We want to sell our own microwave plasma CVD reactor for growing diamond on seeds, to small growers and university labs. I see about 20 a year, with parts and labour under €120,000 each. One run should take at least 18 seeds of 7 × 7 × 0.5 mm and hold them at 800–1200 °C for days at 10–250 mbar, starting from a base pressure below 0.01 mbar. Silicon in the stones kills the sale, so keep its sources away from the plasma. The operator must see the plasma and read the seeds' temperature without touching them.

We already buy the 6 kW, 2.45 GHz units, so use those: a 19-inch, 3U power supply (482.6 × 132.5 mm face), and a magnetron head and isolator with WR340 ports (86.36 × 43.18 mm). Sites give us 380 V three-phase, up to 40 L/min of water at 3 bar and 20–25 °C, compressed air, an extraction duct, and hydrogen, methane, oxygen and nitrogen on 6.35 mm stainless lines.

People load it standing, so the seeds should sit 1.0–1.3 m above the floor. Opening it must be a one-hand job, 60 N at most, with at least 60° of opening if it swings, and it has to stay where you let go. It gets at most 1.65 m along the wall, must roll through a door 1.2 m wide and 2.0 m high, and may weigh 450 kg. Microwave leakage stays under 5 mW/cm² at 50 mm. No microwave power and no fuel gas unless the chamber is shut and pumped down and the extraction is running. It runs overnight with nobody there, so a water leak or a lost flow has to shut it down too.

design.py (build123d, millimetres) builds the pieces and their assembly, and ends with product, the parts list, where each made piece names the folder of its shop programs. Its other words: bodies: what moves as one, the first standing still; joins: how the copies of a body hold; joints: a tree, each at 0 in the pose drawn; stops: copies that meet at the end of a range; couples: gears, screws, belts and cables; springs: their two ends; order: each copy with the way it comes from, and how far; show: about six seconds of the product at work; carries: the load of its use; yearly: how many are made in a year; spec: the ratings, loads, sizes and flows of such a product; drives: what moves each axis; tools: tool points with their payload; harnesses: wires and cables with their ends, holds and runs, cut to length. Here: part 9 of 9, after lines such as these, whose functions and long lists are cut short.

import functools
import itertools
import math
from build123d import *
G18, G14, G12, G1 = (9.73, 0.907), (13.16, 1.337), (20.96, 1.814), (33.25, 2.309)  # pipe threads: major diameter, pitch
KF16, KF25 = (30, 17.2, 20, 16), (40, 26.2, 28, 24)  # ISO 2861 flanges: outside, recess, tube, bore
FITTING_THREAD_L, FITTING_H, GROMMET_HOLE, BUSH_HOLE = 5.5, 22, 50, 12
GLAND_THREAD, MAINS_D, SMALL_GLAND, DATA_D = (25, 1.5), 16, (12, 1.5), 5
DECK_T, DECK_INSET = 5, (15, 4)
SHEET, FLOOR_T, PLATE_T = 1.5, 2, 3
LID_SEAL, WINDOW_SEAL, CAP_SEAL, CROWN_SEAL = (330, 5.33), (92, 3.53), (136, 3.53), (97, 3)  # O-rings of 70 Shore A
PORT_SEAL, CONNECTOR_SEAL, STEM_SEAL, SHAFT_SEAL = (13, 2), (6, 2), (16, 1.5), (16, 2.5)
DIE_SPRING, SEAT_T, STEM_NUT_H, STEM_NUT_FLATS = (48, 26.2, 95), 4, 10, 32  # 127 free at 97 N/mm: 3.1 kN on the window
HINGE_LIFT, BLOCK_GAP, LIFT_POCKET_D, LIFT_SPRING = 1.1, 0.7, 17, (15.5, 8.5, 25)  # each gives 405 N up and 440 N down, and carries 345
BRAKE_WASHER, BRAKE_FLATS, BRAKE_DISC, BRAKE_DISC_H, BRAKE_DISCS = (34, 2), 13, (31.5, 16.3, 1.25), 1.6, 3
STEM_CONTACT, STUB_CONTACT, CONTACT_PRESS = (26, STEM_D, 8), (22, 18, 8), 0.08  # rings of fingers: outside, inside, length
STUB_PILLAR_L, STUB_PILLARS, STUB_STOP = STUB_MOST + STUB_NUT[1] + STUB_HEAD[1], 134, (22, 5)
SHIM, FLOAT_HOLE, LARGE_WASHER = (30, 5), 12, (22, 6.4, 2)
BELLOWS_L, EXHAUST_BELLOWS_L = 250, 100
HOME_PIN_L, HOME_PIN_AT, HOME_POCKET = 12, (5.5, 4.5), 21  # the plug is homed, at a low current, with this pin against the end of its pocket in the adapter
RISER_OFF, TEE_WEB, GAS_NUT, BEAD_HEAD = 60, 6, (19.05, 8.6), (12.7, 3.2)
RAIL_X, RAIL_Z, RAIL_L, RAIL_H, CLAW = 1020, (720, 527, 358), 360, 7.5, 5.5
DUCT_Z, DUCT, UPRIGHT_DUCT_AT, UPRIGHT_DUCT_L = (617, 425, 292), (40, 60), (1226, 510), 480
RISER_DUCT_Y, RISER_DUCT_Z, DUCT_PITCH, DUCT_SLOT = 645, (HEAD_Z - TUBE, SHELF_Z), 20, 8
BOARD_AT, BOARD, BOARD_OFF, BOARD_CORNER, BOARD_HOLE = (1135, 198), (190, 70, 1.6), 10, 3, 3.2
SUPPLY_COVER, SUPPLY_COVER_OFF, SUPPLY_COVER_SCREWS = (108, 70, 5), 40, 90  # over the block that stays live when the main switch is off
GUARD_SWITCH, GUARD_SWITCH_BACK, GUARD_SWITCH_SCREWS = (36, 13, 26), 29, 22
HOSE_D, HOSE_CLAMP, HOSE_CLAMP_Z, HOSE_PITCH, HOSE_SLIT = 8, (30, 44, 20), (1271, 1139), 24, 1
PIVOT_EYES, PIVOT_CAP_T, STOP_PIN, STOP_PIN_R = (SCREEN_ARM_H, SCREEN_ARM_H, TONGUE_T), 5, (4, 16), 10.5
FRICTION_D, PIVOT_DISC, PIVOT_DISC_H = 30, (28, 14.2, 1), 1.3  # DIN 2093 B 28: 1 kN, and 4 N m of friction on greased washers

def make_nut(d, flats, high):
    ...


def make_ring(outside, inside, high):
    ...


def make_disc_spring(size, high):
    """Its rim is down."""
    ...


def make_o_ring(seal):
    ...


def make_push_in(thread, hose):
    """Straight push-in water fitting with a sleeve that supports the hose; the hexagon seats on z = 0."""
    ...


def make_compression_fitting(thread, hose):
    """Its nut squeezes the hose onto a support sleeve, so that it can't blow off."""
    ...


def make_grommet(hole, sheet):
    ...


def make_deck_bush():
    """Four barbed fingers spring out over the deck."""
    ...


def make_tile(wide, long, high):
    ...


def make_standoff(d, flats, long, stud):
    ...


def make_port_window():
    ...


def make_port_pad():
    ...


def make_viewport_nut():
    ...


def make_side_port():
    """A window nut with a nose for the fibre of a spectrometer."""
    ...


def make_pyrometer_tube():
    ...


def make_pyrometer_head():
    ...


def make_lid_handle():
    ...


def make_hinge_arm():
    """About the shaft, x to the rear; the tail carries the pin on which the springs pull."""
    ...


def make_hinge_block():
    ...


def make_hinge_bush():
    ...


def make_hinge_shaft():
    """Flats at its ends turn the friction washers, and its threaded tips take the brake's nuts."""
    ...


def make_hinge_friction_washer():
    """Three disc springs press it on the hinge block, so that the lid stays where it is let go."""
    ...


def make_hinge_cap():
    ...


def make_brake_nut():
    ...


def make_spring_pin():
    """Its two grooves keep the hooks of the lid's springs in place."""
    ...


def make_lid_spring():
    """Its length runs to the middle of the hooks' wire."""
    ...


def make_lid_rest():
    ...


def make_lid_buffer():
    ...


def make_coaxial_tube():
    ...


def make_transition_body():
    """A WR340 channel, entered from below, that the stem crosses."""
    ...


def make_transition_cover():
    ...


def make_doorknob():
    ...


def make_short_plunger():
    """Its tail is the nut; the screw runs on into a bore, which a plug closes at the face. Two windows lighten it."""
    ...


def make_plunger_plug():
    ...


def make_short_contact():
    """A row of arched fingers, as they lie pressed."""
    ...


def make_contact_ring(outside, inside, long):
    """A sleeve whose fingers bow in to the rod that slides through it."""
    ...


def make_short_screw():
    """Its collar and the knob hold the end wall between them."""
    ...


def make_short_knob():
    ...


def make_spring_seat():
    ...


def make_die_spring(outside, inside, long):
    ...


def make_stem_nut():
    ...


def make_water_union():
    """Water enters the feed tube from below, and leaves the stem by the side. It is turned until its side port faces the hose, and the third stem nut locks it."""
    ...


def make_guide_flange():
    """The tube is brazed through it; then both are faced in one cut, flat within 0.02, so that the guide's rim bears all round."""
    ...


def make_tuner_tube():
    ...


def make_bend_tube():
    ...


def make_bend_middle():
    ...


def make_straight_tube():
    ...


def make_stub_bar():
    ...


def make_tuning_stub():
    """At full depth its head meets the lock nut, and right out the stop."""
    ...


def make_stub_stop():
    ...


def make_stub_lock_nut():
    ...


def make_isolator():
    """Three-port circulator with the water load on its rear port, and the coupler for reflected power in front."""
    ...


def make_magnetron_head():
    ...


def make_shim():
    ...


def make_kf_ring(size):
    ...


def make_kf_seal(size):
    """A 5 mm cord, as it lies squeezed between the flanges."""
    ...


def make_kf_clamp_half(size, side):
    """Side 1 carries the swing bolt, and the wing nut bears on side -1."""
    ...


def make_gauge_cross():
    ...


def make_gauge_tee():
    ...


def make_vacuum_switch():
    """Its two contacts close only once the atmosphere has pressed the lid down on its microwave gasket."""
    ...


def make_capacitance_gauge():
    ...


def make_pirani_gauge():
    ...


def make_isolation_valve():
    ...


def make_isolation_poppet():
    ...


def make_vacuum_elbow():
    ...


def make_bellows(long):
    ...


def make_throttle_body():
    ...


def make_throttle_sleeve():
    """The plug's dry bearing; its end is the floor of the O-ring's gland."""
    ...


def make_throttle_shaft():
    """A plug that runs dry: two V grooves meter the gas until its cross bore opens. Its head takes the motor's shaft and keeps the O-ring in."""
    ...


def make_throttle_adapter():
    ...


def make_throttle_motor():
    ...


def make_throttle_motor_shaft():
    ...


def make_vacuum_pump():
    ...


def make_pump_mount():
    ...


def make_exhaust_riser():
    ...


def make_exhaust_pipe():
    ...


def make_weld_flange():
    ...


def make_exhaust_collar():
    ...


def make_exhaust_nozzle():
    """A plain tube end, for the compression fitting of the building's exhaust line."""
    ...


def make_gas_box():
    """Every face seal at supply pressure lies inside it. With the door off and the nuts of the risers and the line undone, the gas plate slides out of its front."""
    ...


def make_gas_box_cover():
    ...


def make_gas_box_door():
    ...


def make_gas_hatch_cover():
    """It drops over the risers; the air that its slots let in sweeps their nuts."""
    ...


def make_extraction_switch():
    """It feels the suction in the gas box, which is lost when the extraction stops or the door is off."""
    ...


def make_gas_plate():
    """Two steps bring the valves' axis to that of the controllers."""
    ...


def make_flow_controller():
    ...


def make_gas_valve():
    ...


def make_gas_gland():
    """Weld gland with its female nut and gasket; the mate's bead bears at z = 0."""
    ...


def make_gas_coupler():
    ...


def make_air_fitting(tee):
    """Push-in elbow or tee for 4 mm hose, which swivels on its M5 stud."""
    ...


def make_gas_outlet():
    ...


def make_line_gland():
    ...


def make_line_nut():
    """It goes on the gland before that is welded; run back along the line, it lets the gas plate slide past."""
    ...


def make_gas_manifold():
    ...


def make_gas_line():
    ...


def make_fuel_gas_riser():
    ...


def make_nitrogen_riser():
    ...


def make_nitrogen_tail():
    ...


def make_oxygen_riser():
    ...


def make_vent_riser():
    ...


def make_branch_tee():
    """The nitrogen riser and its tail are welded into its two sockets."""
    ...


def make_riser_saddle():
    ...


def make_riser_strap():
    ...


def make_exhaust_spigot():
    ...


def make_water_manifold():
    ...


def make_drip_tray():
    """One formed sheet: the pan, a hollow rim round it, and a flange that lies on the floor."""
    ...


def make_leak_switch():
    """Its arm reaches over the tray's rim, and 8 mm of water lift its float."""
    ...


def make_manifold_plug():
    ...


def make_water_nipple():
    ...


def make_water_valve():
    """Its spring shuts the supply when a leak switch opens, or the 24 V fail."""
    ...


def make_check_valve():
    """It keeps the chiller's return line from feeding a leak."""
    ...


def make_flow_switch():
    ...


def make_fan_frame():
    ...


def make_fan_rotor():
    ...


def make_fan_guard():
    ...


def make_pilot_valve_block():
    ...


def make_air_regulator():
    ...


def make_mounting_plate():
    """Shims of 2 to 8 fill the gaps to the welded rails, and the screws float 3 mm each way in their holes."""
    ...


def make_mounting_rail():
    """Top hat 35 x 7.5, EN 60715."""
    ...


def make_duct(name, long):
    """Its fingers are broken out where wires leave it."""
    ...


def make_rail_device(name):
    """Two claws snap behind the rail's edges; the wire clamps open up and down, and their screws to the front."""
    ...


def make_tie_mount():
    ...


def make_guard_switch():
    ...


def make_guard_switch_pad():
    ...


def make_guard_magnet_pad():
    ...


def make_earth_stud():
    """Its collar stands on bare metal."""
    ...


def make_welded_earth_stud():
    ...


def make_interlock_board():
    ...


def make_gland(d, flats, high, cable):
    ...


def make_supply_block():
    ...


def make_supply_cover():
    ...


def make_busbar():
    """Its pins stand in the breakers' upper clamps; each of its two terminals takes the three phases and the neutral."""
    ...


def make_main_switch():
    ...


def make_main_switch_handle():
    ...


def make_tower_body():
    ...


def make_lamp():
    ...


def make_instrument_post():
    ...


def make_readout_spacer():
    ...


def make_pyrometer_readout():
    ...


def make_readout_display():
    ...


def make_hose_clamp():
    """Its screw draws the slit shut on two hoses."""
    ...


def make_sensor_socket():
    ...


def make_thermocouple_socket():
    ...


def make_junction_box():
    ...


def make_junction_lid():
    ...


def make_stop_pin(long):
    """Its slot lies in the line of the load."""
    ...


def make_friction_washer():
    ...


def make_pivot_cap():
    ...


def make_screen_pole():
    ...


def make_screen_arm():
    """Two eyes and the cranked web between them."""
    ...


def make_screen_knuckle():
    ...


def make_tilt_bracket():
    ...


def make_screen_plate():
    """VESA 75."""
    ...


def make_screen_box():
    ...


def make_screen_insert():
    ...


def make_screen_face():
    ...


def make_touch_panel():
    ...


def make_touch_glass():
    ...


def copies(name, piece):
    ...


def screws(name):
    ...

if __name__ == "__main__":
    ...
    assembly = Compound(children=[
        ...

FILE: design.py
        *copies("Cap seal", make_o_ring(CAP_SEAL)),  # Cap seal
        *copies("Crown seal", make_o_ring(CROWN_SEAL)),  # Crown seal
        *copies("Port seal", make_o_ring(PORT_SEAL)),  # Port seal
        *copies("Port window", make_port_window()),  # Port window
        *copies("Port pad", make_port_pad()),  # Port pad
        *copies("Viewport nut", make_viewport_nut()),  # Viewport nut
        *copies("Side port", make_side_port()),  # Side port
        *copies("Pyrometer tube", make_pyrometer_tube()),  # Pyrometer tube
        *copies("Pyrometer head", make_pyrometer_head()),  # Pyrometer head
        *copies("Lid handle", make_lid_handle()),  # Lid handle
        *copies("Lid fitting", make_push_in(G18, HOSE_D)),  # Lid fitting
        *copies("Base fitting", make_push_in(G18, HOSE_D)),  # Base fitting
        *copies("Hinge arm", make_hinge_arm()),  # Hinge arm
        *copies("Hinge block", make_hinge_block()),  # Hinge block
        *copies("Hinge bush", make_hinge_bush()),  # Hinge bush
        *copies("Hinge spring", make_die_spring(*LIFT_SPRING)),  # Hinge spring
        *copies("Hinge shaft", make_hinge_shaft()),  # Hinge shaft
        *copies("Hinge friction washer", make_hinge_friction_washer()),  # Hinge friction washer
        *copies("Hinge disc spring", make_disc_spring(BRAKE_DISC, BRAKE_DISC_H)),  # Hinge disc spring
        *copies("Hinge cap", make_hinge_cap()),  # Hinge cap
        *copies("Brake nut", make_brake_nut()),  # Brake nut
        *copies("Spring pin", make_spring_pin()),  # Spring pin
        *copies("Lid spring", make_lid_spring()),  # Lid spring
        *copies("Lid rest", make_lid_rest()),  # Lid rest
        *copies("Lid buffer", make_lid_buffer()),  # Lid buffer
        *copies("Coaxial tube", make_coaxial_tube()),  # Coaxial tube
        *copies("Transition body", make_transition_body()),  # Transition body
        *copies("Transition cover", make_transition_cover()),  # Transition cover
        *copies("Doorknob", make_doorknob()),  # Doorknob
        *copies("Short plunger", make_short_plunger()),  # Short plunger
        *copies("Plunger plug", make_plunger_plug()),  # Plunger plug
        *copies("Short contact", make_short_contact()),  # Short contact
        *copies("Stem contact", make_contact_ring(*STEM_CONTACT)),  # Stem contact
        *copies("Stub contact", make_contact_ring(*STUB_CONTACT)),  # Stub contact
        *copies("Short screw", make_short_screw()),  # Short screw
        *copies("Short knob", make_short_knob()),  # Short knob
        *copies("Spring seat", make_spring_seat()),  # Spring seat
        *copies("Window spring", make_die_spring(*DIE_SPRING)),  # Window spring
        *copies("Stem nut", make_stem_nut()),  # Stem nut
        *copies("Water union", make_water_union()),  # Water union
        *copies("Stem seal", make_o_ring(STEM_SEAL)),  # Stem seal
        *copies("Guide flange", make_guide_flange()),  # Guide flange
        *copies("Bend flange", make_guide_flange()),  # Bend flange
        *copies("Tuner tube", make_tuner_tube()),  # Tuner tube
        *copies("Bend tube", make_bend_tube()),  # Bend tube
        *copies("Bend middle", make_bend_middle()),  # Bend middle
        *copies("Straight tube", make_straight_tube()),  # Straight tube
        *copies("Stub bar", make_stub_bar()),  # Stub bar
        *copies("Tuning stub", make_tuning_stub()),  # Tuning stub
        *copies("Stub lock nut", make_stub_lock_nut()),  # Stub lock nut
        *copies("Stub stop pillar", make_standoff(5, 8, STUB_PILLAR_L, 8)),  # Stub stop pillar
        *copies("Stub stop", make_stub_stop()),  # Stub stop
        *copies("Isolator", make_isolator()),  # Isolator
        *copies("Magnetron head", make_magnetron_head()),  # Magnetron head
        *copies("Shim", make_shim()),  # Shim
        *copies("Large washer", make_ring(*LARGE_WASHER)),  # Large washer
        *copies("Flange nut", make_nut(6, 10, 5.2)),  # Flange nut
        *copies("Gauge cross", make_gauge_cross()),  # Gauge cross
        *copies("Gauge tee", make_gauge_tee()),  # Gauge tee
        *copies("Vacuum switch", make_vacuum_switch()),  # Vacuum switch
        *copies("Capacitance gauge", make_capacitance_gauge()),  # Capacitance gauge
        *copies("Pirani gauge", make_pirani_gauge()),  # Pirani gauge
        *copies("Isolation valve", make_isolation_valve()),  # Isolation valve
        *copies("Isolation poppet", make_isolation_poppet()),  # Isolation poppet

        *copies("Vacuum elbow", make_vacuum_elbow()),  # Vacuum elbow
        *copies("Throttle body", make_throttle_body()),  # Throttle body
        *copies("Throttle shaft", make_throttle_shaft()),  # Throttle shaft
        *copies("Throttle sleeve", make_throttle_sleeve()),  # Throttle sleeve
        *copies("Throttle stop pin", make_stop_pin(HOME_PIN_L)),  # Throttle stop pin
        *copies("Throttle seal", make_o_ring(SHAFT_SEAL)),  # Throttle seal
        *copies("Throttle adapter", make_throttle_adapter()),  # Throttle adapter
        *copies("Throttle motor", make_throttle_motor()),  # Throttle motor
        *copies("Throttle motor shaft", make_throttle_motor_shaft()),  # Throttle motor shaft
        *copies("Foreline bellows", make_bellows(BELLOWS_L)),  # Foreline bellows
        *copies("Exhaust bellows", make_bellows(EXHAUST_BELLOWS_L)),  # Exhaust bellows
        *copies("Vacuum pump", make_vacuum_pump()),  # Vacuum pump
        *copies("Pump mount", make_pump_mount()),  # Pump mount
        *copies("Exhaust riser", make_exhaust_riser()),  # Exhaust riser
        *copies("Exhaust pipe", make_exhaust_pipe()),  # Exhaust pipe
        *copies("Weld flange", make_weld_flange()),  # Weld flange
        *copies("Exhaust collar", make_exhaust_collar()),  # Exhaust collar
        *copies("Exhaust nozzle", make_exhaust_nozzle()),  # Exhaust nozzle
        *copies("KF25 ring", make_kf_ring(KF25)),  # KF25 ring
        *copies("KF25 seal", make_kf_seal(KF25)),  # KF25 seal
        *copies("KF25 clamp", make_kf_clamp_half(KF25, 1)),  # KF25 clamp
        *copies("KF25 clamp jaw", make_kf_clamp_half(KF25, -1)),  # KF25 clamp jaw
        *copies("KF16 ring", make_kf_ring(KF16)),  # KF16 ring
        *copies("KF16 seal", make_kf_seal(KF16)),  # KF16 seal
        *copies("KF16 clamp", make_kf_clamp_half(KF16, 1)),  # KF16 clamp
        *copies("KF16 clamp jaw", make_kf_clamp_half(KF16, -1)),  # KF16 clamp jaw
        *copies("Gas box", make_gas_box()),  # Gas box
        *copies("Gas box cover", make_gas_box_cover()),  # Gas box cover
        *copies("Gas box door", make_gas_box_door()),  # Gas box door
        *copies("Extraction switch", make_extraction_switch()),  # Extraction switch
        *copies("Gas plate", make_gas_plate()),  # Gas plate
        *copies("Hydrogen controller", make_flow_controller()),  # Hydrogen controller
        *copies("Trace gas controller", make_flow_controller()),  # Trace gas controller
        *copies("Oxygen controller", make_flow_controller()),  # Oxygen controller
        *copies("Vent controller", make_flow_controller()),  # Vent controller
        *copies("Gas valve", make_gas_valve()),  # Gas valve
        *copies("Gas coupler", make_gas_coupler()),  # Gas coupler
        *copies("Gas gland", make_gas_gland()),  # Gas gland
        *copies("Air tee", make_air_fitting(True)),  # Air tee
        *copies("Air elbow", make_air_fitting(False)),  # Air elbow
        *copies("Gas hatch cover", make_gas_hatch_cover()),  # Gas hatch cover
        *copies("Gas outlet", make_gas_outlet()),  # Gas outlet
        *copies("Line gland", make_line_gland()),  # Line gland
        *copies("Line nut", make_line_nut()),  # Line nut
        *copies("Gas manifold", make_gas_manifold()),  # Gas manifold
        *copies("Gas line", make_gas_line()),  # Gas line
        *copies("Fuel gas riser", make_fuel_gas_riser()),  # Fuel gas riser
        *copies("Nitrogen riser", make_nitrogen_riser()),  # Nitrogen riser
        *copies("Nitrogen tail", make_nitrogen_tail()),  # Nitrogen tail
        *copies("Oxygen riser", make_oxygen_riser()),  # Oxygen riser
        *copies("Vent riser", make_vent_riser()),  # Vent riser
        *copies("Branch tee", make_branch_tee()),  # Branch tee
        *copies("Riser standoff", make_standoff(5, 10, RISER_OFF, 8)),  # Riser standoff
        *copies("Riser saddle", make_riser_saddle()),  # Riser saddle
        *copies("Riser strap", make_riser_strap()),  # Riser strap
        *copies("Exhaust spigot", make_exhaust_spigot()),  # Exhaust spigot
        *copies("Water manifold", make_water_manifold()),  # Water manifold
        *copies("Drip tray", make_drip_tray()),  # Drip tray
        *copies("Manifold plug", make_manifold_plug()),  # Manifold plug
        *copies("Water nipple", make_water_nipple()),  # Water nipple
        *copies("Water valve", make_water_valve()),  # Water valve
        *copies("Check valve", make_check_valve()),  # Check valve
        *copies("Valve gland", make_gland(SMALL_GLAND[0], 15, 18, DATA_D)),  # Valve gland
        *copies("Valve gland nut", make_nut(SMALL_GLAND[0], 17, 5)),  # Valve gland nut
        *copies("Flow switch", make_flow_switch()),  # Flow switch
        *copies("Small water fitting", make_push_in(G14, HOSE_D)),  # Small water fitting
        *copies("Large water fitting", make_push_in(G14, 12)),  # Large water fitting
        *copies("Head water fitting", make_compression_fitting(G14, 12)),  # Head water fitting
        *copies("Leak switch", make_leak_switch()),  # Leak switch
        *copies("Fan frame", make_fan_frame()),  # Fan frame
        *copies("Fan rotor", make_fan_rotor()),  # Fan rotor
        *copies("Fan guard", make_fan_guard()),  # Fan guard
        *copies("Pilot valve block", make_pilot_valve_block()),  # Pilot valve block
        *copies("Air regulator", make_air_regulator()),  # Air regulator
        *copies("Mounting plate", make_mounting_plate()),  # Mounting plate
        *copies("Plate shim", make_shim()),  # Plate shim
        *copies("Plate washer", make_ring(*LARGE_WASHER)),  # Plate washer
        *copies("Mounting rail", make_mounting_rail()),  # Mounting rail
        *copies("Upper duct", make_duct("Upper duct", RAIL_L)),  # Upper duct
        *copies("Middle duct", make_duct("Middle duct", RAIL_L)),  # Middle duct
        *copies("Lower duct", make_duct("Lower duct", RAIL_L)),  # Lower duct
        *copies("Upright duct", make_duct("Upright duct", UPRIGHT_DUCT_L)),  # Upright duct
        *copies("Riser duct", make_duct("Riser duct", RISER_DUCT_Z[1] - RISER_DUCT_Z[0])),  # Riser duct
        *copies("Tie mount", make_tie_mount()),  # Tie mount
        *copies("Guard switch", make_guard_switch()),  # Guard switch
        *copies("Guard magnet", make_tile(*GUARD_SWITCH)),  # Guard magnet
        *copies("Guard switch pad", make_guard_switch_pad()),  # Guard switch pad
        *copies("Guard magnet pad", make_guard_magnet_pad()),  # Guard magnet pad
        *copies("Earth stud", make_earth_stud()),  # Earth stud
        *copies("Welded earth stud", make_welded_earth_stud()),  # Welded earth stud
        *copies("Generator breaker", make_rail_device("Generator breaker")),  # Generator breaker
        *copies("Pump breaker", make_rail_device("Pump breaker")),  # Pump breaker
        *copies("Control breaker", make_rail_device("Control breaker")),  # Control breaker
        *copies("Contactor", make_rail_device("Contactor")),  # Contactor
        *copies("Power supply", make_rail_device("Power supply")),  # Power supply
        *copies("Controller", make_rail_device("Controller")),  # Controller
        *copies("Analogue module", make_rail_device("Analogue module")),  # Analogue module
        *copies("Safety relay", make_rail_device("Safety relay")),  # Safety relay
        *copies("Stepper driver", make_rail_device("Stepper driver")),  # Stepper driver
        *copies("Terminal", make_rail_device("Terminal")),  # Terminal
        *copies("Earth terminal", make_rail_device("Earth terminal")),  # Earth terminal
        *copies("Interlock board", make_interlock_board()),  # Interlock board
        *copies("Board standoff", make_standoff(3, 5.5, BOARD_OFF, 5)),  # Board standoff
        *copies("Supply block", make_supply_block()),  # Supply block
        *copies("Cover standoff", make_standoff(4, 7, SUPPLY_COVER_OFF, 6)),  # Cover standoff
        *copies("Supply cover", make_supply_cover()),  # Supply cover
        *copies("Busbar", make_busbar()),  # Busbar
        *copies("Mains gland", make_gland(GLAND_THREAD[0], 33, 30, MAINS_D)),  # Mains gland
        *copies("Gland nut", make_nut(GLAND_THREAD[0], 32, 6)),  # Gland nut
        *copies("Main switch", make_main_switch()),  # Main switch
        *copies("Main switch handle", make_main_switch_handle()),  # Main switch handle
        *copies("Shelf grommet", make_grommet(GROMMET_HOLE, FLOOR_T)),  # Shelf grommet
        *copies("Partition grommet", make_grommet(GROMMET_HOLE, SHEET)),  # Partition grommet
        *copies("Deck grommet", make_grommet(GROMMET_HOLE, DECK_T)),  # Deck grommet
        *copies("Deck bush", make_deck_bush()),  # Deck bush
        *copies("Tower body", make_tower_body()),  # Tower body
        *copies("Green lamp", make_lamp()),  # Green lamp
        *copies("Amber lamp", make_lamp()),  # Amber lamp
        *copies("Red lamp", make_lamp()),  # Red lamp
        *copies("Instrument post", make_instrument_post()),  # Instrument post
        *copies("Readout spacer", make_readout_spacer()),  # Readout spacer
        *copies("Pyrometer readout", make_pyrometer_readout()),  # Pyrometer readout
        *copies("Readout display", make_readout_display()),  # Readout display
        *copies("Hose clamp", make_hose_clamp()),  # Hose clamp
        *copies("Sensor socket", make_sensor_socket()),  # Sensor socket
        *copies("Thermocouple socket", make_thermocouple_socket()),  # Thermocouple socket
        *copies("Junction box", make_junction_box()),  # Junction box
        *copies("Junction lid", make_junction_lid()),  # Junction lid
        *copies("Screen pole", make_screen_pole()),  # Screen pole
        *copies("Screen arm", make_screen_arm()),  # Screen arm
        *copies("Screen knuckle", make_screen_knuckle()),  # Screen knuckle
        *copies("Friction washer", make_friction_washer()),  # Friction washer
        *copies("Pivot spring", make_disc_spring(PIVOT_DISC, PIVOT_DISC_H)),  # Pivot spring
        *copies("Pivot cap", make_pivot_cap()),  # Pivot cap
        *copies("Stop pin", make_stop_pin(STOP_PIN[1])),  # Stop pin
        *copies("Tilt bracket", make_tilt_bracket()),  # Tilt bracket
        *copies("Screen plate", make_screen_plate()),  # Screen plate
        *copies("Screen box", make_screen_box()),  # Screen box
        *copies("Screen insert", make_screen_insert()),  # Screen insert
        *copies("Screen gland", make_gland(SMALL_GLAND[0], 15, 18, DATA_D)),  # Screen gland
        *copies("Screen gland nut", make_nut(SMALL_GLAND[0], 17, 5)),  # Screen gland nut
        *copies("Screen face", make_screen_face()),  # Screen face
        *copies("Touch panel", make_touch_panel()),  # Touch panel
        *copies("Touch glass", make_touch_glass()),  # Touch glass
        *screws("Bracket screw"),  # Bracket screw
        *screws("Castor screw"),  # Castor screw
        *screws("Floor screw"),  # Floor screw
        *screws("Partition screw"),  # Partition screw
        *screws("Shelf screw"),  # Shelf screw
        *screws("Deck screw"),  # Deck screw
        *screws("Service panel screw"),  # Service panel screw
        *screws("Rear plate screw"),  # Rear plate screw
        *screws("Rack screw"),  # Rack screw
        *screws("Rack cover screw"),  # Rack cover screw
        *screws("Guard screw"),  # Guard screw
        *screws("Slide screw"),  # Slide screw
        *screws("Spacer screw"),  # Spacer screw
        *screws("Tray screw"),  # Tray screw
        *screws("Base screw"),  # Base screw
        *screws("Cap screw"),  # Cap screw
        *screws("Crown screw"),  # Crown screw
        *screws("Handle screw"),  # Handle screw
        *screws("Target screw"),  # Target screw
        *screws("Arm screw"),  # Arm screw
        *screws("Hinge set screw"),  # Hinge set screw
        *screws("Block screw"),  # Block screw
        *screws("Rest screw"),  # Rest screw
        *screws("Upper coax screw"),  # Upper coax screw
        *screws("Lower coax screw"),  # Lower coax screw
        *screws("Transition screw"),  # Transition screw
        *screws("Doorknob screw"),  # Doorknob screw
        *screws("Short stop screw"),  # Short stop screw
        *screws("Knob set screw"),  # Knob set screw
        *screws("Stub stop screw"),  # Stub stop screw
        *screws("Flange screw"),  # Flange screw
        *screws("Flange bolt"),  # Flange bolt
        *screws("Isolator screw"),  # Isolator screw
        *screws("Magnetron screw"),  # Magnetron screw
        *screws("Adapter screw"),  # Adapter screw
        *screws("Motor screw"),  # Motor screw
        *screws("Throttle set screw"),  # Throttle set screw
        *screws("Pump screw"),  # Pump screw
        *screws("Collar screw"),  # Collar screw
        *screws("Controller screw"),  # Controller screw
        *screws("Gas valve screw"),  # Gas valve screw
        *screws("Gas manifold screw"),  # Gas manifold screw
        *screws("Gas plate screw"),  # Gas plate screw
        *screws("Gas box screw"),  # Gas box screw
        *screws("Gas hatch screw"),  # Gas hatch screw
        *screws("Gas cover screw"),  # Gas cover screw
        *screws("Gas hanger screw"),  # Gas hanger screw
        *screws("Gas door screw"),  # Gas door screw
        *screws("Extraction switch screw"),  # Extraction switch screw
        *screws("Riser screw"),  # Riser screw
        *screws("Water manifold screw"),  # Water manifold screw
        *screws("Drip tray screw"),  # Drip tray screw
        *screws("Leak switch screw"),  # Leak switch screw
        *screws("Fan screw"),  # Fan screw
        *screws("Air screw"),  # Air screw
        *screws("Mounting plate screw"),  # Mounting plate screw
        *screws("Rail screw"),  # Rail screw
        *screws("Supply block screw"),  # Supply block screw
        *screws("Supply cover screw"),  # Supply cover screw
        *screws("Duct screw"),  # Duct screw
        *screws("Guard switch screw"),  # Guard switch screw
        *screws("Board screw"),  # Board screw
        *screws("Main switch screw"),  # Main switch screw
        *screws("Tower screw"),  # Tower screw
        *screws("Post screw"),  # Post screw
        *screws("Readout screw"),  # Readout screw
        *screws("Hose clamp screw"),  # Hose clamp screw
        *screws("Socket screw"),  # Socket screw
        *screws("Thermocouple screw"),  # Thermocouple screw
        *screws("Junction screw"),  # Junction screw
        *screws("Pole screw"),  # Pole screw
        *screws("Pivot screw"),  # Pivot screw
        *screws("Cheek screw"),  # Cheek screw
        *screws("Bracket plate screw"),  # Bracket plate screw
        *screws("Screen screw"),  # Screen screw
        *screws("Bezel screw"),  # Bezel screw
    ])
